Subject: Feed-axis motor for our vertical machining centres

We build small machining centres and sell them through dealers, whose fitters also service them. We need an AC servo motor with a holding brake for the feed axes, one of which is vertical. We expect to take 3,000 a year and aim at 900 dollars each, delivered.

The motor turns a ball screw directly through a clamp coupling. It has to give 4 kW at 3,000 rpm (12.9 N m continuously) and 57 N m for a second, from our 200 V class drive. The coupling may load the shaft with 1,780 N across its middle; at that load and 3,000 rpm the bearings should last 18,000 hours. With the power off, the brake must hold 20 N m, worn as well as new. It must open on 24 V, plus or minus 10%, from an output that gives 2.5 A. It is for holding only; the drive does the stopping.

After a power cut the axis must know its position, turns included, without homing. The drive offers 5 V, a 3.6 V battery line and an RS-485 pair, and wants the winding temperature over the same pair.

Our castings are fixed. They take a flange 140 mm square with four 11 mm holes on a 165 mm circle, bolted from the motor's side, a pilot 95 j6 by 3.5 mm, and a plain shaft 28 k6 by 60 mm with an M10 centre thread. Behind the mounting face there is 300 mm of room, the motor's own connectors included, and 130 mm above the shaft's axis. Nothing may stand out past the flange at the sides or below. One fitter lifts the motor in, so 20 kg is the limit.

Our cables end in a four-pole size 18 plug for power, which comes from the coupling end, and in M12 plugs for brake and signals. There is coolant spray and air of up to 40 °C, so we need IP65.

---

## What the axis asks of the shaft

The rated point is 4,050 W / 314 rad/s = 12.9 N m, and the peak is over four times that. At 3,000 rpm the screw needs no gearing. The coupling needs 60 mm of plain shaft, so the grinding relief and the seal's 35 mm land begin behind the mounting face. A seal flush with the pilot would leave the coupling only 54 mm. It therefore sits 6 mm deeper, and so do the bearings and all behind them.

The side load acts 30 mm in front of the mounting face. With the front bearing's centre at 22.5 mm behind that face and the rear one's at 211.1, the front bearing carries 1,780 x (188.6 + 52.5) / 188.6 = 2,280 N, or about 2,300 with the rotor's weight.

A 6307 with a rating of 35.1 kN lasts (35.1 / 2.30)³ = 3,550 million turns, or 19,700 hours. A 6207, rated at 27 kN, would last under 10,000. The 6307 also locates the rotor. The rear bearing sees little more than 500 N, so a 6205 is ample; its outer ring floats against a wave washer of 100 N and lets the shaft grow with heat.

## 57 N m inside 300 mm

A permanent-magnet rotor with ten poles runs in a stator of twelve slots, with one coil on each tooth. The end turns then stand only 9.2 mm out of each end of the stack. A distributed winding, whose coils cross, would need about 35 mm at each end. That adds 26 mm in front. Behind, 35 mm of winding and 10.5 of leads no longer fit the 39 mm between stack and wall, which adds 6 more. The motor would grow from 277 mm to 309 and out of its room.

The bore is 76 mm and the stack 100.1 mm. At peak the gap carries 57 / (2π x 0.038² x 0.100) = 63 kPa of shear, and 14 kPa at the rated point. The magnets are 4 mm thick and the running gap is 0.7 mm. They stand in two rows turned 3° apart. Twelve slots and ten poles cog every 6°, so the rows oppose each other.

Glass tape bands the magnets. At 3,000 rpm each pulls outward with 0.026 kg x 0.035 m x 314² = 90 N; ten in a row load 50 x 0.3 mm of tape with about 10 MPa. Even without the core's bond, its tongue carries 57 N m / 20 mm = 2.9 kN on 180 mm², or 16 MPa.

Each coil has 31 turns of 1.3 mm wire, and each phase has two parallel paths. I calculate 0.9 N m per ampere when hot. That means 14.3 A at the rated point, or 7.2 A in a wire of 1.33 mm²: 5.4 A/mm². The line EMF at 3,000 rpm is 0.9 x 314 / √3 = 163 V, which leaves the drive some voltage for the winding's own drop.

## Keeping 40 °C air from becoming a hot encoder

The iron is magnetised at 5 x 50 = 250 Hz. Eddy loss goes with thickness squared, so laminations of 0.35 mm have half the eddy loss of 0.5 mm sheet. The stator gets M270-35A; the rotor, which turns with the field, makes do with M400-50A.

The way out for the heat is an aluminium frame, shrunk on with 0.22 mm. At 160 °C the frame's 128 mm bore grows by 0.41 mm, so the stack drops in. At 120 °C about 0.07 mm of grip is left. I estimate that this still holds 700 N m, so no key is needed.

Weight also speaks for aluminium. The frame has about 490 cm³: 1.3 kg in aluminium and 3.8 kg in steel, which would take an 18 kg motor past 20.

## A brake that holds without power and opens when worn

The brake sits in front, between bearing and stator. At the rear its coil's stray field would lie beside the position sensor; here its poles are almost 180 mm away.

Six springs of 36 N/mm, pressed from 19.45 to 15.25 mm, give 907 N. They clamp a disc between armature and fixed plate. With friction of 0.35 at a mean radius of 44.25 mm, two faces hold 907 x 2 x 0.04425 x 0.35 = 28 N m. One face would hold 14, which is too little. When wear has opened the gap from 0.25 to 0.5 mm, the springs still push 853 N and hold 26 N m. Friction may then fall to 0.27 before 20 N m is lost.

The coil has 616 turns of 0.5 mm wire and 13.7 ohms: 1.75 A on 24 V and 1.93 A on 26.4 V. Wire of 0.56 mm in the same groove would draw about 2.8 A, more than the drive's output gives. The hard case is a coil at 120 °C on 21.6 V with a worn gap. I calculate a pull of 1,100 N there, against 853 N from the springs.

## Position without homing, at this price

A bought optical encoder is finer, but it would take a large share of 900 dollars. I put a small magnet on the shaft's end, for a sensor chip on a round board 68 mm across. The board is to count turns on the battery line, read a PT1000 in the winding and answer on RS-485, but its circuit is still to be designed. Each motor is calibrated against a reference encoder when finished. The board has its own chamber under a cover with four screws.

## Housings in three lengths

One deep casting round stator and brake would need a long core and a long bore. I split the housing instead. The frame is extruded 6063, sawn and bored, with voids for the bolts. Front housing and rear shield are gravity die castings in A356, whose thick rib edges and 12.5 mm front wall can be fed by risers. Cover and power elbow are thin and pressure die cast in A380. All four castings need draft, and stock on the machined faces.

Four M6 tie bolts clamp the lengths together. Their heads sit 34 mm deep in the rear shield, so that bolts of 200 mm reach the front housing's threads. At about 9 kN each, with friction of 0.15 at a radius of 67 mm, the joints hold 360 N m. Aluminium outgrows the bolts and adds about 0.6 kN for every 10 °C, so from about 65 °C they pass the 11.6 kN proof load of class 8.8. The preload must come down; 6 kN would still hold 240 N m. The body is a round of 138 mm with four flat ribs, which leaves about 13 mm between the body and the centre of each mounting hole, and 11 where a round boss stands on one rib edge at the rear. An M10 cap screw's head needs 8.

With 858,000 stator laminations a year, a progressive die pays. The slots' mouths are 3.4 mm wide to let the winding needle in.

## Three cables and the coolant

Sides and underside are closed to connectors, so power and brake leave on top and signals at the rear. The power receptacle faces the coupling on an elbow. Its axis is 96 mm above the shaft, as low as its 35 mm flange allows over the elbow's seat.

The phase leads run round the rear shield's wall with 30 mm of slack, so the receptacle can be drawn out to connect them. The brake's leads have a loop for the same reason, and the signal leads have one that lets the cover be lifted. The earth lead ends on a bare seat in the rear shield.

A lip seal closes the shaft, O-rings the three housing joints, and five flat gaskets the connectors. The tie bolts lie outside the O-rings.

## Building it, and opening it again

The stator is wound, varnished and shrunk into its frame. The brake is built round a mandrel that centres its disc, and slid onto its hub before the front bearing goes on. Bearing and brake then enter the front housing together, and three screws driven beside the rotor clamp both. A fixture guides the frame over the magnets. Shield, tie bolts, encoder, cover and connectors follow.

A dealer can reach connectors and encoder board from outside, though a new board has to be calibrated. Reaching the brake means pulling the stator off the rotor. Service by dealers' fitters is therefore missed for both: it needs calibration on the machine and a fixture for the stator, or exchange motors, if the buyer agrees.

## Check against the brief

- 4 kW, 12.9 N m continuous in 40 °C air: to be tested. I estimate 114 °C in the winding.
- 57 N m for a second, on 69 A: to be tested.
- 200 V class drive: not shown yet. The 163 V is the hot back EMF alone, itself to be tested. Cold magnets raise it, and the winding's drop at 14.3 and 69 A has to be worked out against the drive's output; if they exceed it, the coils need fewer turns.
- Bearings, 18,000 hours: met for fatigue by calculation, 19,700. A make that rates its 6307 at 33.5 kN would leave only 17,200, so the parts list asks for 35.1 kN, which must be checked with the bearing's maker. The grease's life is to be tested.
- Holding 20 N m: 28 new and 26 worn by calculation; friction to be tested.
- Opening at 21.6 V, hot and worn: to be tested.
- Brake current under 2.5 A: met, 1.93 A at 26.4 V and 20 °C.
- Position and temperature after a power cut: missed as yet. The encoder board's circuit is still to be designed, with its sensor chip, the turn counter on the battery line, the PT1000's input and the RS-485 driver, and then tested. The model has only the bare board and its two connectors.
- Flange, holes and pilot: met, 140 mm square, four of 11 mm on 165, and 95 j6 by 3.5.
- Shaft 28 k6 by 60 mm: met. It is plain from its tip to the mounting face, and the relief and the seal's land lie behind that. The M10 thread is 22 mm deep. Under 1,780 N the 27.4 mm relief sees 28 MPa; even tripled by the notch, that is far below the 250 MPa or so that C45 endures.
- Plugs: met in size, four poles of size 18 facing the coupling, and two M12, whose two and six pins must be agreed with the buyer.
- Length 300 mm: met, 277.4 to the signal receptacle's tip. Height 130 mm: met, 113.7. Nothing passes the flange at the sides or below: the ribs are 138.4 mm across and widen to no more than its 140.
- Mass 20 kg: met on an estimate of 18.
- Service by dealers' fitters: missed for brake and encoder board, until they have the stator fixture and a calibration on the machine, or exchange motors are agreed.
- IP65: to be tested.
- 900 dollars: not costed. The magnetic encoder and the extruded frame serve it.

These weak spots stay open. The encoder is coarser than an optical one; what accuracy the axis needs is a question for the buyer. Its board may reach about 100 °C, but its JST GH plugs are rated only to 85. Hotter-rated ones must replace them, and have yet to be proved at that heat. The brake's wear cannot be adjusted from outside, so fitters need a way to tell when the gap nears 0.5 mm. The brake plug stands in line with the power cable, which has to be led past it, if the machine has room for that.

design.py (build123d, millimetres) builds the pieces and their assembly, and ends with product, the parts list, where each made piece names the folder of its shop programs. Its other words: bodies: what moves as one, the first standing still; joins: how the copies of a body hold; joints: a tree, each at 0 in the pose drawn; after: joints that move first; stops: copies that meet at the end of a range; springs: their two ends; cables: drawn only; order: each copy with the way it comes from, and how far; show: about six seconds of the product at work; stands: false if it is held, hung or bolted down; mounted: what a wall, door or bench holds; part_of: the larger machine; in_place: wound, tied or threaded where it sits; carries: the load of its use; yearly: how many are made in a year; spec: the ratings, loads, sizes and flows of such a product; drives: what moves each axis; tools: tool points with their payload. Part 1 of 3:

FILE: design.py
"""AC servo motor with a front holding brake: 140 flange, 4 kW, 3000 rpm, 200 V class.

Round pieces are built along their own Z, with Y up, and are laid on the motor's axis by on_axis().
A name that ends in _X is a place on that axis, measured from the mounting face toward the rear.
"""

import math
from functools import cache

from build123d import *


# Flange and body
FLANGE = 140
FLANGE_T = 13.5
FLANGE_CORNER = 10.5
MOUNT_PCD, MOUNT_HOLE = 165, 11  # IEC 60072 FF165 bolt circle, for M10
PILOT_D, PILOT_H = 95, 3.5  # j6
AXIS_HEIGHT = FLANGE / 2
BODY = 138.4  # across the flats, where the castings' draft has run out
RIB_W, RIB_R = 85, 4  # the four flat ribs and their rounded edges
ROUND_D, RECESS_R = 138, 1.5  # the round that shows in the corner recesses, and its blend into the ribs
FRAME_X, SHIELD_X, COVER_X, END_X = 62, 194, 237, 244  # the three joints and the rear face
SEAMS_X, SEAM_W, SEAM_DEPTH = (88, 184), 0.5, 0.4  # two more seams run round the frame, as fine grooves
SEAM_R = 4.5  # they go round the inside corners on this radius
DRAFT, CORE_DRAFT = 0.7, 2  # of the castings, outside and inside
STOCK, POURED_STOCK = 0.5, 1.2  # left on machined faces by pressure and by gravity die casting
CAST_R = 2
LEAD_IN = 0.5
TIE_PCD, TIE_ANGLE = 142, 60  # four M6 tie bolts, one in each rib
TIE_HOLE, TIE_THREAD, TIE_L, TIE_BOLT_THREAD = 6.6, 14, 200, 24
TIE_CBORE, TIE_CBORE_DEPTH = 10.5, 34  # deep enough for a bolt of 200
SPIGOT_D, SPIGOT_L, SPIGOT_PLAY = 132, 3, 0.1
SPIGOT_SWELL = 0.1  # the stator swells the frame's rear spigot, which is turned that much smaller
DOWEL_D, DOWEL_L, DOWEL_HOLE, DOWEL_EDGE = 4, 10, 4.2, 0.3  # ISO 2338 m6, pressed half way into a reamed seat
DOWEL_SPOT = (65, 27)  # clocks front housing and rear shield to the frame, one way only
CORD, CORD_ROOM = 1.5, 1.2  # O-rings lie between a spigot's tip and the floor of its recess
ROOM_D, SHIELD_ROOM_D = 128, 125  # mouths of front housing and rear shield
GASKET_T, GASKET_FITTED = 1, 0.85  # the squeeze is set by the screws' torque; every tapped hole under a gasket is blind

# Front bearing and seal
SEAL_D, SEAL_OD, SEAL_W = 35, 52, 7  # DIN 3760 AS
SEAL_X = 2.5  # behind the mounting face, which leaves the coupling its whole 60
SEAL_SHOULDER_D = 48  # lets the shaft circlip through
FRONT_BEARING = (35, 80, 21)  # 6307: 19700 hours at 3000 rpm with 1780 N on the shaft
FRONT_BEARING_X = 12
FRONT_SHOULDER_X = FRONT_BEARING_X + FRONT_BEARING[2]
FRONT_RELIEF_D, FRONT_RELIEF = 70, 1  # the shoulder and the brake's spigot touch the outer ring only
SHAFT_CLIP_T, SHAFT_CLIP_GROOVE, SHAFT_CLIP_SLOT = 1.5, 33, 1.6  # DIN 471 35 x 1.5
FRONT_WALL, FRONT_BOSS_D = 12.5, 92
WEB_T, WEB_X, WEBS = 3.5, 32, 6  # ribs from the bearing boss to the wall
BRAKE_PAD_D = 11
PLUG_BACKING_Y = 59.5  # the wall is thickened under the brake plug's screws

# Brake, 24 V, 42 W: 900 N on two faces hold 28 N m. At 120 C on 21.6 V the coil pulls 2100 N across the new gap,
# 1450 N across 0.4 and 1100 N across 0.5, the limit of wear
BRAKE_D, BRAKE_L, BRAKE_BORE = 121, 23, 47
BRAKE_SPIGOT_L, BRAKE_SPIGOT_PLAY = 2, 0.05  # centres the magnet body in the bearing bore, and is the bearing's cap
BRAKE_NIP = 0.2  # the body stands off its pads, so that its three screws clamp the outer ring
BRAKE_X = FRONT_SHOULDER_X + BRAKE_SPIGOT_L
BRAKE_SEAT_X = BRAKE_X - BRAKE_NIP
GROOVE_ID, GROOVE_OD, GROOVE_DEPTH = 68, 94, 16
BRAKE_PCD = 108  # springs, spacers, screws and dowel
SPACER_ANGLE, BRAKE_SCREW_ANGLE, BRAKE_DOWEL_ANGLE = 90, 30, 180
BRAKE_LEAD_HOLE, BRAKE_LEAD_R, BRAKE_LEAD_ANGLE = 5, 48, 105
BRAKE_WIRE, BRAKE_WIRE_PITCH, BRAKE_LAYERS, BRAKE_LAYER_TURNS = 0.5, 0.53, 22, 28  # 616 turns, 13.7 ohms
BRAKE_COIL_ID = GROOVE_ID + 1
BRAKE_COIL_OD = BRAKE_COIL_ID + 2 * BRAKE_LAYERS * BRAKE_WIRE_PITCH
BRAKE_COIL_L = BRAKE_LAYER_TURNS * BRAKE_WIRE_PITCH
COIL_WASHER_T, POTTING_SINK = 0.5, 0.3
COIL_TAPE = 0.2  # the coil is wrapped in insulating tape, which is left as room in the resin
SPRINGS, SPRING_D, SPRING_WIRE, SPRING_COILS = 6, 9.5, 1.7, 5  # 36 N/mm, 150 N each
SPRING_POCKET, SPRING_POCKET_DEPTH, SPRING_FREE = 10, 15, 19.45
BRAKE_GAP = 0.25  # within 0.05: the armature is ground, and spacers and lined disc are faced to size
SPRING_FITTED = SPRING_POCKET_DEPTH + BRAKE_GAP
ARMATURE_T, PLATE_T, PLATE_BORE = 7.8, 4.8, 78  # ground from 8 and 5 plate
LINING_ID, LINING_OD, LINING_T, DISC_T = 80, 97, 2, 2
DISC_HOLES, DISC_HOLE = 12, 4  # the lining is pressed onto both faces of the disc, and keyed through these
LINED_T = 2 * LINING_T + DISC_T
SPACER_D, SPACER_PLAY, HEAD_NOTCH = 9, 0.4, 11
SPACER_L = BRAKE_GAP + ARMATURE_T + LINED_T
POLE_X = BRAKE_X + BRAKE_L
ARMATURE_X = POLE_X + BRAKE_GAP
DISC_X = ARMATURE_X + ARMATURE_T + LINING_T
PLATE_X = POLE_X + SPACER_L
HUB_X, HUB_L, HUB_D, HUB_FLATS, HUB_FLATS_L, HUB_PLAY = 67, 19, 64, 54, 12, 0.2
HUB_LEAD_IN = 0.8
KEY_W, KEY_H, KEY_L, KEY_SHAFT_DEPTH, KEY_HUB_DEPTH = 8, 7, 18, 4, 3.3  # DIN 6885 A, the largest whose shortest length lies within the hub

# Stator, 12 slots
STACK_X, LAMINATIONS, LAMINATION_T = 92, 286, 0.35  # thin, low-loss steel: its heat at 250 Hz reaches the encoder
STACK_L = LAMINATIONS * LAMINATION_T
STACK_END_X = STACK_X + STACK_L
STATOR_SEAT, STATOR_BORE, STATOR_STOP_D = 128, 76, 123
STATOR_SHRINK = 0.22  # the frame goes on at 160 C; it loses 0.15 of this at 120 C, and then still holds 700 N m
NOTCH_W, NOTCH_DEPTH = 3, 2  # in the rim, for the key of the stacking and shrinking fixtures
TEETH, TOOTH_W, TOOTH_ROOT = 12, 11.5, 56.6
SLOT_FLOOR_W, SLOT_MOUTH = 24, 3.4  # the flat seat of a coil; the way in for the winding needle
SHOE_TIP, SHOE_ROOT = 39.2, 39.8  # the back of a tooth's shoe, from the axis: at the slot's mouth and at the flank
LINER_T, LINER_R, LINER_CUFF = 0.25, 0.5, 2.5  # the cuff stands out of each end of the stack
WEDGE_W, WEDGE_BACK, WEDGE_WEB, WEDGE_CUFF = 7, 41.4, 0.8, 5  # its web stands between the two coils of a slot
# Each coil has 31 turns in three layers; a phase has two paths of two coils, which give 0.9 N m/A when hot
WIRE_D, WIRE_OD, WIRE_PITCH, COIL_ROWS = 1.3, 1.38, 1.4, 11  # bare, and over its enamel
COIL_JOG_R = 2  # the start steps outward, clear of the layers above it
BOBBIN_BORE, BOBBIN_OD, BOBBIN_DRAFT = 76.8, 121, 0.5
BOBBIN_CAP_H, BOBBIN_CAP_R, BOBBIN_WALL = 5, 2, 1.8  # the end turns bend over a cap on each tooth, between two walls
BOBBIN_INNER_H, BOBBIN_OUTER_H, BOBBIN_WALL_W = 9.5, 11.5, 10.6
LINK_BOARD_X, LINK_BOARD_T, LINK_BOARD_ID, LINK_BOARD_OD = STACK_END_X + BOBBIN_OUTER_H, 2, 72, 120
COIL_HOLE, COIL_TAIL = 1.7, 1.2  # for the coil's ends, which stand that far out of the board
PHASE_HOLE, PHASE_WIRE, PHASE_PAD_R = 2.4, 3, 52
PHASE_ANGLES = {"U": 212, "W": 226, "V": 240}
LOOP_R, LANE_PITCH = 58.5, 3.75  # the power leads lie side by side round the rear shield's wall; drawn in toward the bearing's boss they give 30 of slack
THERMISTOR_D, THERMISTOR_L, THERMISTOR_TOOTH = 3, 15, 8  # it lies on that tooth's coil, in a slot that holds one phase only
THERMISTOR_WIRE, THERMISTOR_HOLE = 1.2, 6  # over its sleeve; in the board, for its plug to pass

# Rotor, 10 poles
AIR_GAP, BAND_T, MAGNET_T, POLES, MAGNET_ARC, MAGNET_ROWS = 0.7, 0.3, 4, 10, 28.8, 2
MAGNET_OD = STATOR_BORE - 2 * (AIR_GAP + BAND_T)
CORE_D = MAGNET_OD - 2 * MAGNET_T
CORE_LAMINATIONS, CORE_LAMINATION_T = 200, 0.5
CORE_L = CORE_LAMINATIONS * CORE_LAMINATION_T
CORE_END_X = STACK_X + CORE_L
ROW_L, MAGNET_PLAY = CORE_L / MAGNET_ROWS, 0.3  # end play, for the tolerances of magnet and stack
MAGNET_L = ROW_L - MAGNET_PLAY
ROW_TURNS = (1.5, -1.5)  # the two rows stand half a cogging period apart: the rear laminations are turned over
CORE_RIB_W, CORE_RIB_H = 3.9, 1
CORE_HOLE, CORE_HOLE_PCD = 5, 52
TONGUE_W, TONGUE_H, TONGUE_PLAY = 6, 2, 0.2
CORE_BORE = 42.2  # it slides on, and is bonded
BALANCE_D, BALANCE_T = 72, 4
BALANCE_SHRINK = 0.07  # the rings go on at 250 C, and stay tight when the rotor is hot
CORE_CLIP_T, CORE_CLIP_GROOVE, CORE_CLIP_SLOT = 1.75, 39.5, 1.85  # DIN 471 42 x 1.75
CORE_CLIP_X = CORE_END_X + BALANCE_T + 0.3  # leaves room for the stack's tolerance

# Shaft
SHAFT_D, SHAFT_L = 28, 60  # 28 k6, plain; its tip stands 60 before the mounting face
SHAFT_STEP_X = 1.5  # its relief begins at the mounting face
SHAFT_THREAD, SHAFT_THREAD_L, SHAFT_CENTRE_D = 10, 22, 14.9  # DIN 332 D M10 centre hole
SEAT_D, HUB_SEAT_D = 42, 44
SEAT_SHRINK, BEARING_SHRINK = 0.05, 0.01  # the hub's ground bore and the bearings are tight on their seats
BALANCE_BORE = SEAT_D + SEAT_SHRINK - BALANCE_SHRINK
WAIST_D, COLLAR_D, REAR_SHOULDER_D, NOSE_D = 43, 48, 31, 20
RELIEF_W, RELIEF_DEPTH = 1.5, 0.3  # at each ground shoulder
COLLAR_X = (HUB_X + HUB_L, STACK_X - BALANCE_T)
SEAT_END_X = 202
SHAFT_END_X = 227

# Rear shield
REAR_BEARING = (25, 52, 15)  # 6205
REAR_FLOAT = 0.02  # its outer ring slides
WAVE_OD, WAVE_ID, WAVE_T, WAVE_H = 51.6, 43.5, 0.6, 2.4  # 100 N
REAR_BOSS_X, REAR_BOSS_D, REAR_SEAT_X = 202.5, 64, 221
REAR_BEARING_X = REAR_SEAT_X - WAVE_H - REAR_BEARING[2]
REAR_WALL_X, WELL_OD = 231.5, 93
WELL_X, WELL_D, WELL_BORE = 226, 84, 30  # the encoder's chamber
COVER_SPIGOT_D = 88
COVER_SCREW_ANGLE, COVER_CBORE, COVER_CBORE_DEPTH = 30, 8, 4.2
CUP_X, CUP_WALL, CUP_TOP = 263, 3, 3.5
CUP_BOSS_D, CUP_BOSS_T = 27, 9  # inside, behind the signal receptacle
SIDE_BOSS, SIDE_BOSS_D, SIDE_BOSS_X, SIDE_BOSS_R = (-40, 60), 15, 199, 3
PAD_X, PAD_L, PAD_W, PAD_R, PAD_BLEND, PAD_TOP, PAD_HOLE = 218.5, 35, 36, 6, 1.5, 77.5, 19
EARTH_R, EARTH_ANGLE, EARTH_RIB_W, EARTH_X = 54, -60, 10, 218
EARTH_SEAT_D = 13  # spot-faced, and masked from the paint
GROMMET_R, GROMMET_ANGLE, GROMMET_HOLE = 38, 252, 6.5  # the thermistor's plug and leads pass into the encoder's chamber

# Encoder
HOLDER_D, HOLDER_L, HOLDER_PIN, HOLDER_PIN_L, HOLDER_PLAY = 10, 6.5, 6, 8, 0.05
SENSE_MAGNET_D, SENSE_MAGNET_T = 6, 3
ENCODER_D, ENCODER_PCD, ENCODER_SCREW_ANGLE = 68, 59, 90
CARRIER_H, CARRIER_WALL, CARRIER_BOSS_D, CARRIER_BORE, CARRIER_SPIGOT_L = 10, 2, 7.5, 25.5, 3
CARRIER_PLAY, PEG_PCD, PEG_D, PEG_PLAY, PEG_POST_D = 0.1, 62, 2.5, 0.1, 4  # the spigot centres the carrier, and two pegs centre the board on it
ENCODER_X, ENCODER_T = WELL_X + CARRIER_H, 1.6
HEADER_PITCH, HEADER_W, HEADER_H, HEADER_PLUG_H = 1.25, 4.25, 4.05, 7.3  # JST GH, top entry
SIGNAL_HEADER, SIGNAL_WAYS = (0, -22), 6
SENSOR_HEADER, SENSOR_WAYS = (-22, -4), 2

# Power elbow and receptacle
ELBOW_X, ELBOW_L, ELBOW_W, ELBOW_H = 197.4, 40, 37, 35.3
ELBOW_Y = PAD_TOP + GASKET_FITTED
ELBOW_FOOT, ELBOW_STEP, ELBOW_TAIL_H, ELBOW_LEAN = 4.5, 32.5, 31, 3.5
ELBOW_SCREWS_X, ELBOW_SCREWS_W = (209, 227), 28
ELBOW_FLUTE, ELBOW_CBORE, ELBOW_CBORE_DEPTH = 7, 6, 3.3
ELBOW_POCKETS = [(5.5, 35, 18, 28), (5.5, 24, 21.5, 31.5), (15.6, 24, 29, 31.5)]  # cored round the screws: from, to, width and height
ELBOW_MOUTH, ELBOW_MOUTH_DEPTH = 22, 10  # 3 clear of the contacts
POWER_Y = 96
POWER_FLANGE, POWER_FLANGE_T, POWER_PITCH = 35, 2.5, 27  # flange of shell size 18
POWER_X = ELBOW_X - GASKET_FITTED
POWER_BARREL_D, POWER_BORE, POWER_L = 28.6, 24.5, 18.5  # 1-1/8-18 UNEF coupling thread, shell size 18
POWER_COLLAR_D, POWER_COLLAR_L = 32, 9.5
POWER_PIN_D, POWER_PIN_PITCH, POWER_TAIL = 2.4, 8.5, 8
EARTH_PIN = (-POWER_PIN_PITCH / 2, -POWER_PIN_PITCH / 2)  # seen from the mouth

# Brake and signal plugs, M12 x 1 with a square flange
PLUG_D, PLUG_L, PLUG_FLANGE, PLUG_FLANGE_T, PLUG_PITCH = 12, 13.5, 20, 2.5, 14
PLUG_HOLE, PLUG_TAIL, PLUG_PIN_D, PLUG_PIN_PCD = 9, 5, 1, 5
BRAKE_PLUG_X, BRAKE_SEAT_Y = 17.5, 69.5
BLOCK, BLOCK_H, BLOCK_R, BLOCK_SEAT = 22, 7, 2.5, 25
BLOCK_WINDOW = (16, 7)  # a cross, cored between the screws
BRAKE_WAY, BRAKE_WAY_L = 9, 12  # for its leads and their plug
LEAD_PLUG = (7.4, 3.8, 7)  # on the tails of the brake's receptacle

NAMEPLATE, NAMEPLATE_X = (24, 63, 0.3), 75.5
LABEL, LABEL_AT = (12, 17, 0.2), (7, -28)

# Metric screws: pitch and clearance hole
PITCH = {3: 0.5, 4: 0.7, 5: 0.8, 6: 1, 10: 1.5}
CLEAR = {3: 3.4, 4: 4.5, 5: 5.5, 6: 6.6}
DRILL_POINT = 118
# Tapped holes: size and depth of thread
BRAKE_SCREW_TAP, SPACER_TAP, PLUG_TAP, ELBOW_TAP = (5, 13.5), (5, 13), (3, 5.8), (3, 8.5)
COVER_TAP, EARTH_TAP, ENCODER_TAP, POWER_TAP = (4, 11), (4, 9), (3, 9.5), (3, 5.8)

UP = (Align.CENTER, Align.CENTER, Align.MIN)
DOWN = (Align.CENTER, Align.CENTER, Align.MAX)


def polar(radius, angle):
    return radius * math.cos(math.radians(angle)), radius * math.sin(math.radians(angle))


def circle_of(pcd, count, start=0):
    return [polar(pcd / 2, start + 360 * k / count) for k in range(count)]


def square_of(pitch):
    return [(sx * pitch / 2, sy * pitch / 2) for sx, sy in ((1, 1), (-1, 1), (-1, -1), (1, -1))]


def slope(length, angle):
    return length * math.tan(math.radians(angle))


TIE_SPOTS = circle_of(TIE_PCD, 4, TIE_ANGLE)
COVER_SPOTS = circle_of(TIE_PCD, 4, COVER_SCREW_ANGLE)
MOUNT_SPOTS = circle_of(MOUNT_PCD, 4, 45)
BRAKE_SCREW_SPOTS = circle_of(BRAKE_PCD, 3, BRAKE_SCREW_ANGLE)
SPACER_SPOTS = circle_of(BRAKE_PCD, 3, SPACER_ANGLE)
SPRING_SPOTS = circle_of(BRAKE_PCD, SPRINGS)
BRAKE_DOWEL_SPOT = polar(BRAKE_PCD / 2, BRAKE_DOWEL_ANGLE)
ENCODER_SPOTS = circle_of(ENCODER_PCD, 3, ENCODER_SCREW_ANGLE)
PEG_SPOTS = circle_of(PEG_PCD, 2)
ELBOW_SPOTS = [(x, side * ELBOW_SCREWS_W / 2) for x in ELBOW_SCREWS_X for side in (-1, 1)]
RECESS_DEPTH = SPIGOT_L + CORD_ROOM


def half_section(points):
    """The sketch of a turned form, from points (radius, z) or (radius, z, corner radius)."""
    with BuildSketch(Plane.XZ) as section:
        Polygon(*[point[:2] for point in points], align=None)
        for r, z, corner in (point for point in points if len(point) == 3):
            fillet(section.vertices().sort_by_distance((r, z, 0))[0], corner)
    return section.sketch


def cored(points):
    """The same, closed along the axis."""
    return half_section([(0, points[0][1]), *points, (0, points[-1][1])])


def drill_depth(size, depth):
    return depth + 2 * PITCH[size]


def drill_point(diameter):
    return slope(diameter / 2, 90 - DRILL_POINT / 2)


def drilled_hole(diameter, depth):
    with BuildPart() as hole:
        revolve(half_section([(0, 0), (diameter / 2, 0), (diameter / 2, -depth), (0, -depth - drill_point(diameter))]), Axis.Z)
    return hole.part


@cache
def tapped_hole(size, depth, through=False):
    """A chamfered hole down from z = 0: the thread, and under it the tap drill with its point."""
    r, core, floor = size / 2, (size - PITCH[size]) / 2, drill_depth(size, depth)
    mouth = [(0, 0), (r + 0.1 * size, 0), (r, -0.1 * size), (r, -depth)]
    under = [(0, -depth)] if through else [(core, -depth), (core, -floor), (0, -floor - drill_point(2 * core))]
    with BuildPart() as hole:
        revolve(half_section(mouth + under), Axis.Z)
    return hole.part


DOWEL_DEPTH, DOWEL_DRILL = DOWEL_L / 2, DOWEL_D - 0.2


def dowel_seat():
    """Reamed down from z = 0; the dowel stops on the step above the drilled hole."""
    r, core, floor = DOWEL_D / 2, DOWEL_DRILL / 2, DOWEL_DEPTH + 1
    with BuildPart() as hole:
        revolve(half_section([(0, 0), (r + DOWEL_EDGE, 0), (r, -DOWEL_EDGE), (r, -DOWEL_DEPTH), (core, -DOWEL_DEPTH), (core, -floor), (0, -floor - drill_point(DOWEL_DRILL))]), Axis.Z)
    return hole.part


def dowel_hole():
    """Takes a dowel's free half."""
    with BuildPart() as hole:
        add(drilled_hole(DOWEL_HOLE, DOWEL_DEPTH + 1))
        Cone(DOWEL_HOLE / 2, DOWEL_HOLE / 2 + LEAD_IN, LEAD_IN, align=DOWN)
    return hole.part


def body_outline(grow=0.0):
    """The body's section: a round with four flat ribs."""
    across, wide = BODY + 2 * grow, RIB_W + 2 * grow
    with BuildSketch() as outline:
        RectangleRounded(across, wide, RIB_R + grow)
        RectangleRounded(wide, across, RIB_R + grow)
        Circle(ROUND_D / 2 + grow)
        fillet([v for v in outline.vertices() if abs(math.hypot(v.X, v.Y) - ROUND_D / 2 - grow) < 0.01], RECESS_R - grow)
    return outline.sketch


def ring(inner, outer, length):
    with BuildPart() as part:
        Cylinder(outer / 2, length, align=UP)
        Hole(inner / 2)
    return part.part


# ---------------------------------------------------------------- housing

FRONT_GROW = slope(FRAME_X, DRAFT)
FRONT_TOP = Plane(origin=(0, BRAKE_SEAT_Y, BRAKE_PLUG_X), x_dir=(1, 0, 0), z_dir=(0, 1, 0))
# Turned faces, each from its mouth inward
FRONT_RECESS = [(SPIGOT_D / 2 + LEAD_IN, FRAME_X), (SPIGOT_D / 2, FRAME_X - LEAD_IN), (SPIGOT_D / 2, FRAME_X - RECESS_DEPTH)]
FRONT_BORE = [(FRONT_BEARING[1] / 2 + LEAD_IN, BRAKE_SEAT_X), (FRONT_BEARING[1] / 2, BRAKE_SEAT_X - LEAD_IN), (FRONT_BEARING[1] / 2, FRONT_BEARING_X),
              (FRONT_RELIEF_D / 2, FRONT_BEARING_X), (FRONT_RELIEF_D / 2, FRONT_BEARING_X - FRONT_RELIEF)]
SEAL_BORE = [(SEAL_OD / 2 + LEAD_IN, -PILOT_H), (SEAL_OD / 2, 1 - PILOT_H), (SEAL_OD / 2, SEAL_X + SEAL_W), (SEAL_SHOULDER_D / 2, SEAL_X + SEAL_W), (SEAL_SHOULDER_D / 2, FRONT_BEARING_X)]
PILOT = [(PILOT_D / 2 - LEAD_IN, -PILOT_H), (PILOT_D / 2, LEAD_IN - PILOT_H), (PILOT_D / 2, 0)]
PAD_FACING_D = BRAKE_PCD + BRAKE_PAD_D + 4


@cache
def front_room():
    """The cast hollow for brake, bearing and seal."""
    stock, bore, neck = POURED_STOCK, FRONT_BEARING[1] / 2 - POURED_STOCK, SEAL_SHOULDER_D / 2 - POURED_STOCK
    wall, boss, rise = ROOM_D / 2 - slope(FRAME_X + stock - WEB_X, CORE_DRAFT), FRONT_BOSS_D / 2, BRAKE_SEAT_X + stock - WEB_X
    with BuildPart() as room:
        with BuildSketch(Plane.XY.offset(WEB_X)) as pockets:  # between the ribs that run from the bearing boss to the wall
            Circle(wall)
            Circle(boss, mode=Mode.SUBTRACT)
            with PolarLocations((wall + boss) / 2, WEBS):
                Rectangle(wall - boss + 2, WEB_T, mode=Mode.SUBTRACT)
            with PolarLocations((wall + boss) / 2, 3, BRAKE_SCREW_ANGLE):
                Rectangle(wall - boss + 2, BRAKE_PAD_D, mode=Mode.SUBTRACT)
            with PolarLocations((wall + boss) / 2, 1, BRAKE_DOWEL_ANGLE):
                Rectangle(wall - boss + 2, BRAKE_PAD_D, mode=Mode.SUBTRACT)
            with Locations((0, PLUG_BACKING_Y)):
                Rectangle(2 * BLOCK_SEAT, BLOCK_SEAT, align=(Align.CENTER, Align.MIN), mode=Mode.SUBTRACT)
            fillet(pockets.vertices(), CAST_R + 1)
        extrude(amount=FRONT_WALL - WEB_X, taper=CORE_DRAFT)
        fillet(room.edges().group_by(Axis.Z)[0], CAST_R)
        revolve(cored([(ROOM_D / 2, FRAME_X + stock), (wall, WEB_X), (boss, WEB_X), (boss - slope(rise, CORE_DRAFT), BRAKE_SEAT_X + stock), (bore, BRAKE_SEAT_X + stock),
                       (bore - slope(BRAKE_SEAT_X - FRONT_BEARING_X, CORE_DRAFT), FRONT_BEARING_X + stock, CAST_R), (neck, FRONT_BEARING_X + stock), (neck - 0.7, -PILOT_H - stock)]), Axis.Z)
        with Locations(*[(x, y, WEB_X) for x, y in (*BRAKE_SCREW_SPOTS, BRAKE_DOWEL_SPOT)]):  # pads for the brake
            Cone(BRAKE_PAD_D / 2 - 0.1, BRAKE_PAD_D / 2 - 0.1 - slope(rise, CORE_DRAFT), rise, align=UP, mode=Mode.SUBTRACT)
    return room.part


@cache
def front_casting():
    """The front housing as it leaves the die."""
    stock = POURED_STOCK
    with BuildPart() as casting:
        with BuildSketch() as flange:
            Rectangle(BODY + 2 * FRONT_GROW, BODY + 2 * FRONT_GROW)
            chamfer(flange.vertices(), FLANGE_CORNER)
        extrude(amount=FLANGE_T, taper=DRAFT)
        extrude(flange.sketch, amount=-stock)
        extrude(body_outline(FRONT_GROW), amount=FRAME_X + stock, taper=DRAFT)
        revolve(cored([(PILOT_D / 2 + 5, 0), (PILOT_D / 2 + 5, -stock), (PILOT_D / 2 + 2 * stock, -stock, CAST_R), (PILOT_D / 2 + stock, -PILOT_H - stock)]), Axis.Z)
        with BuildSketch(Plane.XY.offset(-stock)):  # stock for the brake plug's seat
            with Locations((0, BRAKE_SEAT_Y)):
                RectangleRounded(BLOCK_SEAT - 1, 3 * stock, 1)
        extrude(amount=stock + BRAKE_PLUG_X + BLOCK / 2, taper=DRAFT)
        add(front_room(), mode=Mode.SUBTRACT)
    return casting.part


def make_front_housing():
    with BuildPart() as housing:
        add(front_casting())
        split(bisect_by=Plane.XY.offset(FRAME_X), keep=Keep.BOTTOM)
        revolve(half_section([(0, -PILOT_H), *PILOT, (FLANGE, 0), (FLANGE, -2 * PILOT_H), (0, -2 * PILOT_H)]), Axis.Z, mode=Mode.SUBTRACT)
        for bore in (FRONT_RECESS, FRONT_BORE, SEAL_BORE):
            revolve(cored(bore), Axis.Z, mode=Mode.SUBTRACT)
        with Locations((0, 0, BRAKE_SEAT_X)):  # the brake's pads are faced
            Cylinder(PAD_FACING_D / 2, 2 * POURED_STOCK, align=UP, mode=Mode.SUBTRACT)
        with Locations(*MOUNT_SPOTS):
            Hole(MOUNT_HOLE / 2)
        with Locations(*[Location((x, y, 0), (180, 0, 0)) for x, y in TIE_SPOTS]):
            add(tapped_hole(6, TIE_THREAD, through=True), mode=Mode.SUBTRACT)
        with Locations(*[(x, y, FRAME_X) for x, y in TIE_SPOTS]):
            add(drilled_hole(TIE_HOLE, FRAME_X - TIE_THREAD), mode=Mode.SUBTRACT)
        with Locations(*[(x, y, BRAKE_SEAT_X) for x, y in BRAKE_SCREW_SPOTS]):
            add(tapped_hole(*BRAKE_SCREW_TAP), mode=Mode.SUBTRACT)
        with Locations((*BRAKE_DOWEL_SPOT, BRAKE_SEAT_X)):
            add(dowel_seat(), mode=Mode.SUBTRACT)
        with Locations((*DOWEL_SPOT, FRAME_X)):
            add(dowel_hole(), mode=Mode.SUBTRACT)
        with BuildSketch(FRONT_TOP):  # flat seat of the brake plug
            RectangleRounded(BLOCK_SEAT, BLOCK_SEAT, 3)
            Rectangle(BLOCK_SEAT, BLOCK_SEAT, align=(Align.CENTER, Align.MIN))
        extrude(amount=2 * POURED_STOCK, mode=Mode.SUBTRACT)
        with Locations(FRONT_TOP):
            Cylinder(BRAKE_WAY / 2, BRAKE_WAY_L, align=DOWN, mode=Mode.SUBTRACT)
            with Locations(*square_of(PLUG_PITCH)):
                add(tapped_hole(*PLUG_TAP), mode=Mode.SUBTRACT)
    return housing.part


FRAME_L = SHIELD_X - FRAME_X
FRONT_SPIGOT_R, REAR_SPIGOT_R = (SPIGOT_D - SPIGOT_PLAY) / 2, (SPIGOT_D - SPIGOT_PLAY - SPIGOT_SWELL) / 2
FRAME_VOID = 7
FRAME_BORE = [(STATOR_SEAT / 2 + 0.3, FRAME_L + SPIGOT_L), (STATOR_SEAT / 2, FRAME_L + SPIGOT_L - 1), (STATOR_SEAT / 2, STACK_X - FRAME_X)]


def frame_section():
    """The extrusion: a round void in each rib edge, four of them for the tie bolts."""
    with BuildSketch() as section:
        add(body_outline())
        Circle(STATOR_STOP_D / 2, mode=Mode.SUBTRACT)
        with Locations(*TIE_SPOTS, *COVER_SPOTS):
            Circle(FRAME_VOID / 2, mode=Mode.SUBTRACT)
    return section.sketch


def seam_floor():
    """The frame's section in a seam."""
    with BuildSketch() as floor:
        add(body_outline(-SEAM_DEPTH))
        offset(amount=SEAM_R)
        offset(amount=-SEAM_R)
    return floor.sketch


def make_frame():
    with BuildPart() as frame:
        extrude(Pos(Z=-SPIGOT_L) * frame_section(), amount=FRAME_L + 2 * SPIGOT_L)
        for face, way, spigot in ((0, -1, FRONT_SPIGOT_R), (FRAME_L, 1, REAR_SPIGOT_R)):
            tip = face + way * SPIGOT_L
            revolve(half_section([(spigot - 0.3, tip), (spigot, tip - way * 0.3), (spigot, face), (FLANGE, face), (FLANGE, tip)]), Axis.Z, mode=Mode.SUBTRACT)
        revolve(cored(FRAME_BORE), Axis.Z, mode=Mode.SUBTRACT)
        with Locations(Location((*DOWEL_SPOT, 0), (180, 0, 0)), Location((*DOWEL_SPOT, FRAME_L))):
            add(dowel_seat(), mode=Mode.SUBTRACT)
        with BuildSketch(*[Plane.XY.offset(x - FRAME_X) for x in SEAMS_X]):
            Circle(FLANGE)
            add(seam_floor(), mode=Mode.SUBTRACT)
        extrude(amount=SEAM_W, mode=Mode.SUBTRACT)
    return frame.part


SHIELD_L = COVER_X - SHIELD_X
REAR_BOSS_Z, REAR_SEAT_Z, REAR_WALL_Z, WELL_Z, EARTH_Z = (x - SHIELD_X for x in (REAR_BOSS_X, REAR_SEAT_X, REAR_WALL_X, WELL_X, EARTH_X))
REAR_BORE_R = (REAR_BEARING[1] + REAR_FLOAT) / 2
SHIELD_TOP = Plane(origin=(0, PAD_TOP, PAD_X - SHIELD_X), x_dir=(0, 0, 1), z_dir=(0, 1, 0))
PAD_SPOTS = [(x - PAD_X, y) for x, y in ELBOW_SPOTS]
SHIELD_RECESS = [(SPIGOT_D / 2 + LEAD_IN, 0), (SPIGOT_D / 2, LEAD_IN), (SPIGOT_D / 2, RECESS_DEPTH)]
SHIELD_BORE = [(REAR_BORE_R + 1, REAR_BOSS_Z), (REAR_BORE_R, REAR_BOSS_Z + 1), (REAR_BORE_R, REAR_SEAT_Z), (WELL_BORE / 2, REAR_SEAT_Z), (WELL_BORE / 2, WELL_Z)]
SHIELD_WELL = [(COVER_SPIGOT_D / 2 + LEAD_IN, SHIELD_L), (COVER_SPIGOT_D / 2, SHIELD_L - LEAD_IN), (COVER_SPIGOT_D / 2, SHIELD_L - RECESS_DEPTH),
               (WELL_D / 2, SHIELD_L - RECESS_DEPTH), (WELL_D / 2, WELL_Z), (WELL_BORE / 2 + LEAD_IN, WELL_Z), (WELL_BORE / 2, WELL_Z - LEAD_IN)]
GROMMET_SPOT, EARTH_SPOT = polar(GROMMET_R, GROMMET_ANGLE), polar(EARTH_R, EARTH_ANGLE)


@cache
def shield_room():
    """The cast hollow for end turns, leads and bearing."""
    stock, bore, neck = POURED_STOCK, REAR_BORE_R - POURED_STOCK, WELL_BORE / 2 - POURED_STOCK
    with BuildPart() as room:
        revolve(cored([(SHIELD_ROOM_D / 2, -stock), (SHIELD_ROOM_D / 2 - slope(REAR_WALL_Z, CORE_DRAFT), REAR_WALL_Z, CAST_R), (WELL_OD / 2 + 0.6, REAR_WALL_Z, CAST_R), (WELL_OD / 2, REAR_SEAT_Z, CAST_R),
                       (REAR_BOSS_D / 2 + 0.8, REAR_SEAT_Z, CAST_R), (REAR_BOSS_D / 2, REAR_BOSS_Z), (bore, REAR_BOSS_Z), (bore - 0.7, REAR_SEAT_Z - stock, CAST_R),
                       (neck, REAR_SEAT_Z - stock), (neck - 0.5, WELL_Z + stock)]), Axis.Z)
        with BuildSketch(Plane.XY.offset(EARTH_Z - stock)):  # a rib for the earth screw
            with Locations(EARTH_SPOT):
                RectangleRounded(SHIELD_ROOM_D / 2 - WELL_D / 2 + 2, EARTH_RIB_W, CAST_R, rotation=EARTH_ANGLE)
        extrude(amount=REAR_WALL_Z - EARTH_Z + stock, taper=-CORE_DRAFT, mode=Mode.SUBTRACT)
    return room.part


@cache
def shield_casting():
    """The rear shield as it leaves the die."""
    stock, length = POURED_STOCK, SHIELD_L + 2 * POURED_STOCK
    with BuildPart() as casting:
        extrude(Pos(Z=-stock) * body_outline(), amount=length, taper=DRAFT)
        boss, nose = SIDE_BOSS_D / 2, SIDE_BOSS_X - SHIELD_X
        revolve(Pos(SIDE_BOSS) * cored([(boss - slope(nose, DRAFT), nose, SIDE_BOSS_R), (boss - slope(length, DRAFT), SHIELD_L + stock)]), Axis((*SIDE_BOSS, 0), (0, 0, 1)))
        with BuildSketch(SHIELD_TOP.offset(stock)):
            RectangleRounded(PAD_L, PAD_W, PAD_R)
        extrude(amount=BODY / 2 - 2 - PAD_TOP - stock, taper=-CORE_DRAFT)
        fillet(casting.edges(Select.NEW), PAD_BLEND)
        add(shield_room(), mode=Mode.SUBTRACT)
        revolve(cored([(WELL_D / 2 - stock, SHIELD_L + stock), (WELL_D / 2 - stock - 0.5, WELL_Z + stock, CAST_R)]), Axis.Z, mode=Mode.SUBTRACT)
        with Locations(SHIELD_TOP.offset(stock)):  # the way up for the power leads
            Cone(PAD_HOLE / 2 - 0.7, PAD_HOLE / 2, PAD_TOP + stock - EARTH_R, align=DOWN, mode=Mode.SUBTRACT)
    return casting.part


def make_rear_shield():
    with BuildPart() as shield:
        add(shield_casting())
        split(bisect_by=Plane.XY, keep=Keep.TOP)
        split(bisect_by=Plane.XY.offset(SHIELD_L), keep=Keep.BOTTOM)
        split(bisect_by=SHIELD_TOP, keep=Keep.BOTTOM)
        for bore in (SHIELD_RECESS, SHIELD_BORE, SHIELD_WELL):
            revolve(cored(bore), Axis.Z, mode=Mode.SUBTRACT)
        with Locations(*[(x, y, SHIELD_L) for x, y in TIE_SPOTS]):
            CounterBoreHole(TIE_HOLE / 2, TIE_CBORE / 2, TIE_CBORE_DEPTH)
        with Locations(*[(x, y, SHIELD_L) for x, y in COVER_SPOTS]):
            add(tapped_hole(*COVER_TAP), mode=Mode.SUBTRACT)
        with Locations(*[(x, y, WELL_Z) for x, y in ENCODER_SPOTS]):
            add(tapped_hole(*ENCODER_TAP), mode=Mode.SUBTRACT)
        with Locations((*GROMMET_SPOT, WELL_Z)):
            Cylinder(GROMMET_HOLE / 2, 10, align=DOWN, mode=Mode.SUBTRACT)
        with Locations(Location((*EARTH_SPOT, EARTH_Z), (180, 0, 0))):
            Cylinder(EARTH_SEAT_D / 2, 2 * POURED_STOCK, align=UP, mode=Mode.SUBTRACT)
            add(tapped_hole(*EARTH_TAP), mode=Mode.SUBTRACT)
        with Locations(Location((*DOWEL_SPOT, 0), (180, 0, 0))):
            add(dowel_hole(), mode=Mode.SUBTRACT)
        with Locations(SHIELD_TOP):
            with Locations(*PAD_SPOTS):
                add(tapped_hole(*ELBOW_TAP), mode=Mode.SUBTRACT)
    return shield.part


COVER_T, CUP_Z = END_X - COVER_X, CUP_X - COVER_X
COVER_SPIGOT_R = (COVER_SPIGOT_D - SPIGOT_PLAY) / 2
COVER_SPIGOT = [(COVER_SPIGOT_R - 0.3, -SPIGOT_L), (COVER_SPIGOT_R, 0.3 - SPIGOT_L), (COVER_SPIGOT_R, 0)]


@cache
def cover_room():
    with BuildPart() as room:
        deep = CUP_Z - CUP_TOP
        revolve(cored([(WELL_D / 2, -SPIGOT_L - STOCK), (WELL_D / 2 - slope(deep + SPIGOT_L, CORE_DRAFT), deep, CAST_R),
                       (CUP_BOSS_D / 2 + 0.5, deep, CAST_R), (CUP_BOSS_D / 2, CUP_Z - CUP_BOSS_T, 1)]), Axis.Z)
    return room.part


@cache
def cover_casting():
    """The encoder cover as it leaves the die."""
    shrink = -slope(SHIELD_L, DRAFT)
    with BuildPart() as casting:
        extrude(Pos(Z=-STOCK) * body_outline(shrink), amount=COVER_T + STOCK, taper=3 * DRAFT)
        boss = SIDE_BOSS_D / 2 + shrink
        revolve(Pos(SIDE_BOSS) * cored([(boss, -STOCK), (boss - 0.3, COVER_T, 2)]), Axis((*SIDE_BOSS, 0), (0, 0, 1)))
        cup = WELL_D / 2 + CUP_WALL
        revolve(cored([(COVER_SPIGOT_R + 0.4, -SPIGOT_L - STOCK), (COVER_SPIGOT_R + 0.7, -STOCK), (cup + 3, -STOCK), (cup + 3, COVER_T), (cup, COVER_T, CAST_R),
                       (cup - slope(CUP_Z - COVER_T, CORE_DRAFT), CUP_Z, CAST_R + CUP_WALL)]), Axis.Z)
        add(cover_room(), mode=Mode.SUBTRACT)
    return casting.part


def make_encoder_cover():
    with BuildPart() as cover:
        add(cover_casting())
        revolve(half_section([(0, -SPIGOT_L), *COVER_SPIGOT, (FLANGE, 0), (FLANGE, -2 * SPIGOT_L), (0, -2 * SPIGOT_L)]), Axis.Z, mode=Mode.SUBTRACT)
        with Locations(*[(x, y, COVER_T) for x, y in COVER_SPOTS]):
            CounterBoreHole(CLEAR[4] / 2, COVER_CBORE / 2, COVER_CBORE_DEPTH)
        Hole(PLUG_HOLE / 2)
        with Locations(*[(x, y, CUP_Z) for x, y in square_of(PLUG_PITCH)]):
            add(tapped_hole(*PLUG_TAP), mode=Mode.SUBTRACT)
    return cover.part


# The elbow stands on z = 0, with its mouth in the plane x = 0.
ELBOW_MOUTH_PLANE = Plane(origin=(0, 0, POWER_Y - ELBOW_Y), x_dir=(0, -1, 0), z_dir=(-1, 0, 0))
ELBOW_HOLES = [(x - ELBOW_X, y) for x, y in ELBOW_SPOTS]


@cache
def elbow_room():
    with BuildPart() as room:
        for start, end, width, height in ELBOW_POCKETS:
            with BuildPart():
                with BuildSketch(Plane.XY.offset(-STOCK)):
                    with Locations(((start + end) / 2, 0)):
                        RectangleRounded(end - start, width, 2)
                pocket = extrude(amount=height + STOCK, taper=1.5)
                fillet(pocket.edges().group_by(Axis.Z)[-1], 0.8)
    return room.part


@cache
def elbow_casting():
    """The power elbow as it leaves the die."""
    front = -STOCK - slope(ELBOW_H, 1)
    with BuildPart() as casting:
        with BuildSketch(Plane.XY.offset(-STOCK)):
            with Locations(((ELBOW_L + front) / 2, 0)):
                RectangleRounded(ELBOW_L - front, ELBOW_W, 2)
        extrude(amount=ELBOW_H + STOCK, taper=1)
        fillet(casting.edges().group_by(Axis.Z)[-1], 1)
        with BuildSketch(Plane.XZ) as tail:  # the back leans in, and steps down behind the screws
            Polygon((ELBOW_L + 1, ELBOW_FOOT - 5), (ELBOW_L - ELBOW_LEAN, ELBOW_TAIL_H), (ELBOW_STEP + 1, ELBOW_TAIL_H), (ELBOW_STEP - 1, ELBOW_H + 1), (ELBOW_L + 1, ELBOW_H + 1), align=None)
            fillet(tail.vertices().filter_by(lambda v: abs(v.Y - ELBOW_TAIL_H) < 0.01), 1)
        extrude(amount=ELBOW_W, both=True, mode=Mode.SUBTRACT)
        for x, y in ELBOW_HOLES[2:]:  # flutes down to the rear screws
            with BuildSketch(Plane.XY.offset(ELBOW_FOOT)):
                with Locations((x, y + math.copysign(ELBOW_FLUTE / 2, y))):
                    SlotCenterToCenter(ELBOW_FLUTE, ELBOW_FLUTE - 0.6, rotation=90)
            extrude(amount=ELBOW_H, taper=-1.5, mode=Mode.SUBTRACT)
        add(elbow_room(), mode=Mode.SUBTRACT)
    return casting.part


def make_power_elbow():
    with BuildPart() as elbow:
        add(elbow_casting())
        split(bisect_by=Plane.XY, keep=Keep.TOP)
        split(bisect_by=ELBOW_MOUTH_PLANE, keep=Keep.BOTTOM)
        with Locations(*[(x, y, ELBOW_H) for x, y in ELBOW_HOLES[:2]]):
            CounterBoreHole(CLEAR[3] / 2, ELBOW_CBORE / 2, ELBOW_CBORE_DEPTH)
        with Locations(*ELBOW_HOLES[2:]):
            Hole(CLEAR[3] / 2)
        with Locations(ELBOW_MOUTH_PLANE):
            Cylinder(ELBOW_MOUTH / 2, ELBOW_MOUTH_DEPTH, align=DOWN, mode=Mode.SUBTRACT)
            with Locations(*square_of(POWER_PITCH)):
                add(tapped_hole(*POWER_TAP), mode=Mode.SUBTRACT)
    return elbow.part


def make_plug_block():
    with BuildPart() as block:
        with BuildSketch():
            RectangleRounded(BLOCK, BLOCK, BLOCK_R)
        extrude(amount=BLOCK_H, taper=2)
        fillet(block.edges().group_by(Axis.Z)[-1], 0.7)
        with BuildSketch() as window:
            RectangleRounded(*BLOCK_WINDOW, 1.5)
            RectangleRounded(*BLOCK_WINDOW, 1.5, rotation=90)
            fillet(window.vertices().sort_by_distance((0, 0, 0))[:4], 1.5)
        extrude(amount=BLOCK_H, taper=-1, mode=Mode.SUBTRACT)
        with Locations(*square_of(PLUG_PITCH)):
            Cone(CLEAR[3] / 2, CLEAR[3] / 2 + 0.1, BLOCK_H, align=UP, mode=Mode.SUBTRACT)
    return block.part


def gasket(length, width, corner, bore, spots):
    with BuildPart() as part:
        with BuildSketch():
            RectangleRounded(length, width, corner)
            Circle(bore / 2, mode=Mode.SUBTRACT)
            with Locations(*spots):
                Circle(CLEAR[3] / 2 - 0.1, mode=Mode.SUBTRACT)
        extrude(amount=GASKET_T)
    return part.part


PLUG_GASKET = (PLUG_FLANGE + 0.5, PLUG_FLANGE + 0.5, BLOCK_R, PLUG_HOLE, square_of(PLUG_PITCH))
PAD_GASKET = (PAD_L, PAD_W, PAD_R, PAD_HOLE, PAD_SPOTS)
POWER_GASKET = (POWER_FLANGE, POWER_FLANGE, 3, ELBOW_MOUTH, square_of(POWER_PITCH))


def make_plug_gasket():
    return gasket(*PLUG_GASKET)


def make_pad_gasket():
    return gasket(*PAD_GASKET)


def make_receptacle_gasket():
    return gasket(*POWER_GASKET)


def sticker(length, width, thickness):
    with BuildPart() as part:
        with BuildSketch():
            RectangleRounded(length, width, 1)
        extrude(amount=thickness)
    return part.part


def make_nameplate():
    return sticker(*NAMEPLATE)


def make_warning_label():
    return sticker(*LABEL)


# ---------------------------------------------------------------- stator

def beside_tooth(out, across):
    """A point in the slot on the X axis, measured along the next tooth and from its middle."""
    (rx, ry), (tx, ty) = polar(out, 180 / TEETH), polar(across, 180 / TEETH - 90)
    return rx + tx, ry + ty


def both_sides(side):
    """Mirrors half a section about the X axis."""
    return [(x, -y) for x, y in side] + side[::-1]


# Half a slot: the tip of a shoe, its back, the tooth's flank and the floor
SLOT_SIDE = [(SHOE_TIP, SLOT_MOUTH / 2), beside_tooth(SHOE_ROOT, TOOTH_W / 2), beside_tooth(TOOTH_ROOT, TOOTH_W / 2), beside_tooth(TOOTH_ROOT, SLOT_FLOOR_W / 2)]
SLOT_OUTLINE = both_sides([(STATOR_BORE / 2 - 2, SLOT_MOUTH / 2), *SLOT_SIDE])
SLOT_FLOOR = SLOT_SIDE[-1][0]
SHOE_ANGLE = math.degrees(math.atan2(SLOT_SIDE[1][0] - SHOE_TIP, SLOT_SIDE[1][1] - SLOT_MOUTH / 2))


def toothed_ring(bore, outside):
    with BuildSketch() as section:
        Circle(outside / 2)
        Circle(bore / 2, mode=Mode.SUBTRACT)
        with PolarLocations(0, TEETH, 180 / TEETH):
            Polygon(*SLOT_OUTLINE, align=None, mode=Mode.SUBTRACT)
    return section.sketch


def rim_notch():
    """Behind the lowest tooth."""
    with BuildSketch() as notch:
        with Locations((0, NOTCH_DEPTH - STATOR_SEAT / 2)):
            Rectangle(NOTCH_W, 2 * NOTCH_DEPTH, align=(Align.CENTER, Align.MAX))
    return notch.sketch

def make_stator_lamination():
    with BuildPart() as lamination:
        with BuildSketch():
            add(toothed_ring(STATOR_BORE, STATOR_SEAT + STATOR_SHRINK))
            add(rim_notch(), mode=Mode.SUBTRACT)
        extrude(amount=LAMINATION_T)
    return lamination.part


COIL_INNER = TOOTH_ROOT - LINER_T - COIL_ROWS * WIRE_PITCH  # the coil's face toward the rotor
CAP_L = TOOTH_ROOT - COIL_INNER + LINER_T


@cache
def bobbin_room():
    """The hollows under the caps."""
    with BuildPart() as room:
        with BuildSketch():
            with PolarLocations(TOOTH_ROOT - CAP_L / 2, TEETH):
                RectangleRounded(CAP_L - 2 * BOBBIN_WALL, TOOTH_W - 2 * BOBBIN_WALL, 1)
        extrude(amount=BOBBIN_CAP_H - BOBBIN_WALL, taper=2 * BOBBIN_DRAFT)
    return room.part


def make_bobbin():
    """One for each end of the stack. The liners' cuffs locate it, and the rear one's outer walls carry the connection board."""
    with BuildPart() as crown:  # over the tooth on the X axis
        with Locations((TOOTH_ROOT - CAP_L / 2, 0)):
            Box(CAP_L + BOBBIN_WALL, TOOTH_W, BOBBIN_CAP_H, align=UP)
        fillet(crown.edges().filter_by(Axis.X).group_by(Axis.Z)[-1], BOBBIN_CAP_R)
        for middle, height in ((TOOTH_ROOT - CAP_L - BOBBIN_WALL / 2, BOBBIN_INNER_H), (TOOTH_ROOT + BOBBIN_WALL / 2, BOBBIN_OUTER_H)):
            with BuildSketch():
                with Locations((middle, 0)):
                    Rectangle(BOBBIN_WALL, BOBBIN_WALL_W)
            extrude(amount=height, taper=BOBBIN_DRAFT)
    with BuildPart() as bobbin:
        extrude(toothed_ring(BOBBIN_BORE, BOBBIN_OD), amount=LINER_CUFF)
        with PolarLocations(0, TEETH):
            add(crown.part)
        add(bobbin_room(), mode=Mode.SUBTRACT)
    return bobbin.part


LINER_L, WEDGE_L = STACK_L + 2 * LINER_CUFF, STACK_L + 2 * WEDGE_CUFF


def liner_line():
    """The liner's outer face, from the tip of one shoe round the slot to the next."""
    with BuildLine() as line:
        FilletPolyline(*both_sides(SLOT_SIDE), radius=LINER_R + LINER_T)
    return line.wire()


def make_slot_liner():
    with BuildPart() as liner:
        with BuildSketch():
            with BuildLine():
                add(liner_line())
                offset(amount=LINER_T, side=Side.LEFT)
            make_face()
        extrude(amount=LINER_L)
    return liner.part


WEDGE_FACE = SHOE_TIP + LINER_T / math.cos(math.radians(SHOE_ANGLE))  # it lies on the liner's two lips
WEDGE_OUTLINE = both_sides([(WEDGE_FACE, SLOT_MOUTH / 2), (WEDGE_FACE + slope((WEDGE_W - SLOT_MOUTH) / 2, SHOE_ANGLE), WEDGE_W / 2), (WEDGE_BACK, WEDGE_W / 2),
                            (WEDGE_BACK, WEDGE_WEB / 2), (SLOT_FLOOR - LINER_T - 0.1, WEDGE_WEB / 2)])


def make_slot_wedge():
    with BuildPart() as wedge:
        with BuildSketch():
            Polygon(*WEDGE_OUTLINE, align=None)
        extrude(amount=WEDGE_L)
    return wedge.part


def wire_place(row, layer, side):
    """On the tooth on the X axis; rows count inward from the slot's floor, layers outward from the flank."""
    return TOOTH_ROOT - LINER_T - (row + 0.5) * WIRE_PITCH, side * (TOOTH_W / 2 + LINER_T + (layer + 0.5) * WIRE_PITCH)


# Row and layer of each pass through a slot: in toward the bore, out, and in again. The wire changes row at the rear and layer at the front
ROW_STEPS = [row + step for row in range(COIL_ROWS - 1) for step in (0, 1)]
COIL_PASSES = [(0, 0), *((row, layer) for layer, way in enumerate((1, -1, 1)) for row in ROW_STEPS[::way]), (COIL_ROWS - 1, 2)]
COIL_ENDS = [wire_place(-1, 0, -1), wire_place(*COIL_PASSES[-1], 1)]  # start and finish


def coil_path():
    """The wire's corners from start to finish, and the radius of each bend; the stack stands on z = 0."""
    tail, jog = LINK_BOARD_X + LINK_BOARD_T + COIL_TAIL - STACK_X, STACK_L + BOBBIN_CAP_H - BOBBIN_CAP_R
    corners, radii = [(*COIL_ENDS[0], tail), (*COIL_ENDS[0], jog + WIRE_PITCH), (*wire_place(0, 0, -1), jog)], [COIL_JOG_R] * 2
    for k, (here, there) in enumerate(zip(COIL_PASSES, COIL_PASSES[1:])):
        side = 1 if k % 2 else -1
        rise = BOBBIN_CAP_H + (max(here[1], there[1]) + 0.5) * WIRE_PITCH
        z = STACK_L + rise if side > 0 else -rise
        corners += [(*wire_place(*here, side), z), (*wire_place(*there, -side), z)]
        radii += [BOBBIN_CAP_R + LINER_T + (layer + 0.5) * WIRE_PITCH for _, layer in (here, there)]
    return [*corners, (*COIL_ENDS[1], tail)], radii


def make_tooth_coil():
    corners, radii = coil_path()
    with BuildPart() as coil:
        with BuildLine():
            FilletPolyline(*corners, radius=radii)
        with BuildSketch(Plane.XY.offset(corners[0][2])):
            with Locations(COIL_ENDS[0]):
                Circle(WIRE_OD / 2)
        sweep()
    return coil.part


def turned(spot, angle):
    return polar(math.hypot(*spot), angle + math.degrees(math.atan2(spot[1], spot[0])))


PHASE_PADS = {phase: polar(PHASE_PAD_R, angle) for phase, angle in PHASE_ANGLES.items()}
THERMISTOR_ROW, THERMISTOR_LAYER = wire_place(1, 2, 1)
THERMISTOR_SPOT = turned((THERMISTOR_ROW, THERMISTOR_LAYER + (WIRE_OD + THERMISTOR_D) / 2), 360 * THERMISTOR_TOOTH / TEETH)


def make_connection_board():
    with BuildPart() as board:
        with BuildSketch():
            Circle(LINK_BOARD_OD / 2)
            Circle(LINK_BOARD_ID / 2, mode=Mode.SUBTRACT)
            with PolarLocations(0, TEETH):
                with Locations(*COIL_ENDS):
                    Circle(COIL_HOLE / 2, mode=Mode.SUBTRACT)
            with Locations(*PHASE_PADS.values()):
                Circle(PHASE_HOLE / 2, mode=Mode.SUBTRACT)
            with Locations(THERMISTOR_SPOT):
                Circle(THERMISTOR_HOLE / 2, mode=Mode.SUBTRACT)
        extrude(amount=LINK_BOARD_T)
    return board.part


def make_thermistor():
    with BuildPart() as bead:
        Cylinder(THERMISTOR_D / 2, THERMISTOR_L, align=UP)
        fillet(bead.edges().sort_by(Axis.Z)[0], 1)
    return bead.part


# ---------------------------------------------------------------- rotor

def shaft_outline(stock=0.0):
    """From the tip to the rear end; stock is what the grinder takes off the seats."""
    out, land, front, hub, seat, rear = (d / 2 + stock for d in (SHAFT_D + BEARING_SHRINK, SEAL_D - 0.02, FRONT_BEARING[0] + BEARING_SHRINK,
                                                                 HUB_SEAT_D + SEAT_SHRINK, SEAT_D + SEAT_SHRINK, REAR_BEARING[0] + BEARING_SHRINK))
    clip, tail = FRONT_BEARING_X - SHAFT_CLIP_SLOT, REAR_BEARING_X + REAR_BEARING[2]
    return [(SHAFT_D / 2 - 1, -SHAFT_L), (out, 1 + stock - SHAFT_L), (out, SHAFT_STEP_X),
            (SEAL_D / 2 - 0.5, SHAFT_STEP_X), (land, SHAFT_STEP_X + 1 + 2 * stock), (land, clip + 0.5), (front, clip + 1), (front, FRONT_SHOULDER_X),
            (WAIST_D / 2, FRONT_SHOULDER_X), (WAIST_D / 2, HUB_X - 2), (hub, HUB_X - 0.5 + 3 * stock), (hub, COLLAR_X[0]),
            (COLLAR_D / 2, COLLAR_X[0]), (COLLAR_D / 2, COLLAR_X[1]),
            (seat, COLLAR_X[1]), (seat, SEAT_END_X - 1 - 2 * stock), (SEAT_D / 2 - 0.5, SEAT_END_X), (REAR_SHOULDER_D / 2, SEAT_END_X), (REAR_SHOULDER_D / 2, REAR_BEARING_X),
            (rear, REAR_BEARING_X), (rear, tail - 2 * stock), (REAR_BEARING[0] / 2 - 0.5, tail + 1), (NOSE_D / 2, tail + 1), (NOSE_D / 2, SHAFT_END_X - LEAD_IN), (NOSE_D / 2 - LEAD_IN, SHAFT_END_X)]


# Grooves: where each begins, its width and the diameter of its floor
SHAFT_GROOVES = [(SHAFT_STEP_X - RELIEF_W, RELIEF_W, SHAFT_D - 2 * RELIEF_DEPTH), (FRONT_BEARING_X - SHAFT_CLIP_SLOT, SHAFT_CLIP_SLOT, SHAFT_CLIP_GROOVE),
                 (FRONT_SHOULDER_X - RELIEF_W, RELIEF_W, FRONT_BEARING[0] - 2 * RELIEF_DEPTH), (COLLAR_X[0] - RELIEF_W, RELIEF_W, HUB_SEAT_D - 2 * RELIEF_DEPTH),
                 (COLLAR_X[1], RELIEF_W, SEAT_D - 2 * RELIEF_DEPTH), (CORE_CLIP_X, CORE_CLIP_SLOT, CORE_CLIP_GROOVE), (REAR_BEARING_X, RELIEF_W, REAR_BEARING[0] - 2 * RELIEF_DEPTH)]
KEY_X = HUB_X + HUB_L / 2
TONGUE_WAY_DEPTH = TONGUE_H + 0.5
HOLDER_HOLE_DEPTH, HOLDER_DRILL, HOLDER_CENTRE_D = HOLDER_PIN_L + 2, HOLDER_PIN - 0.2, 8
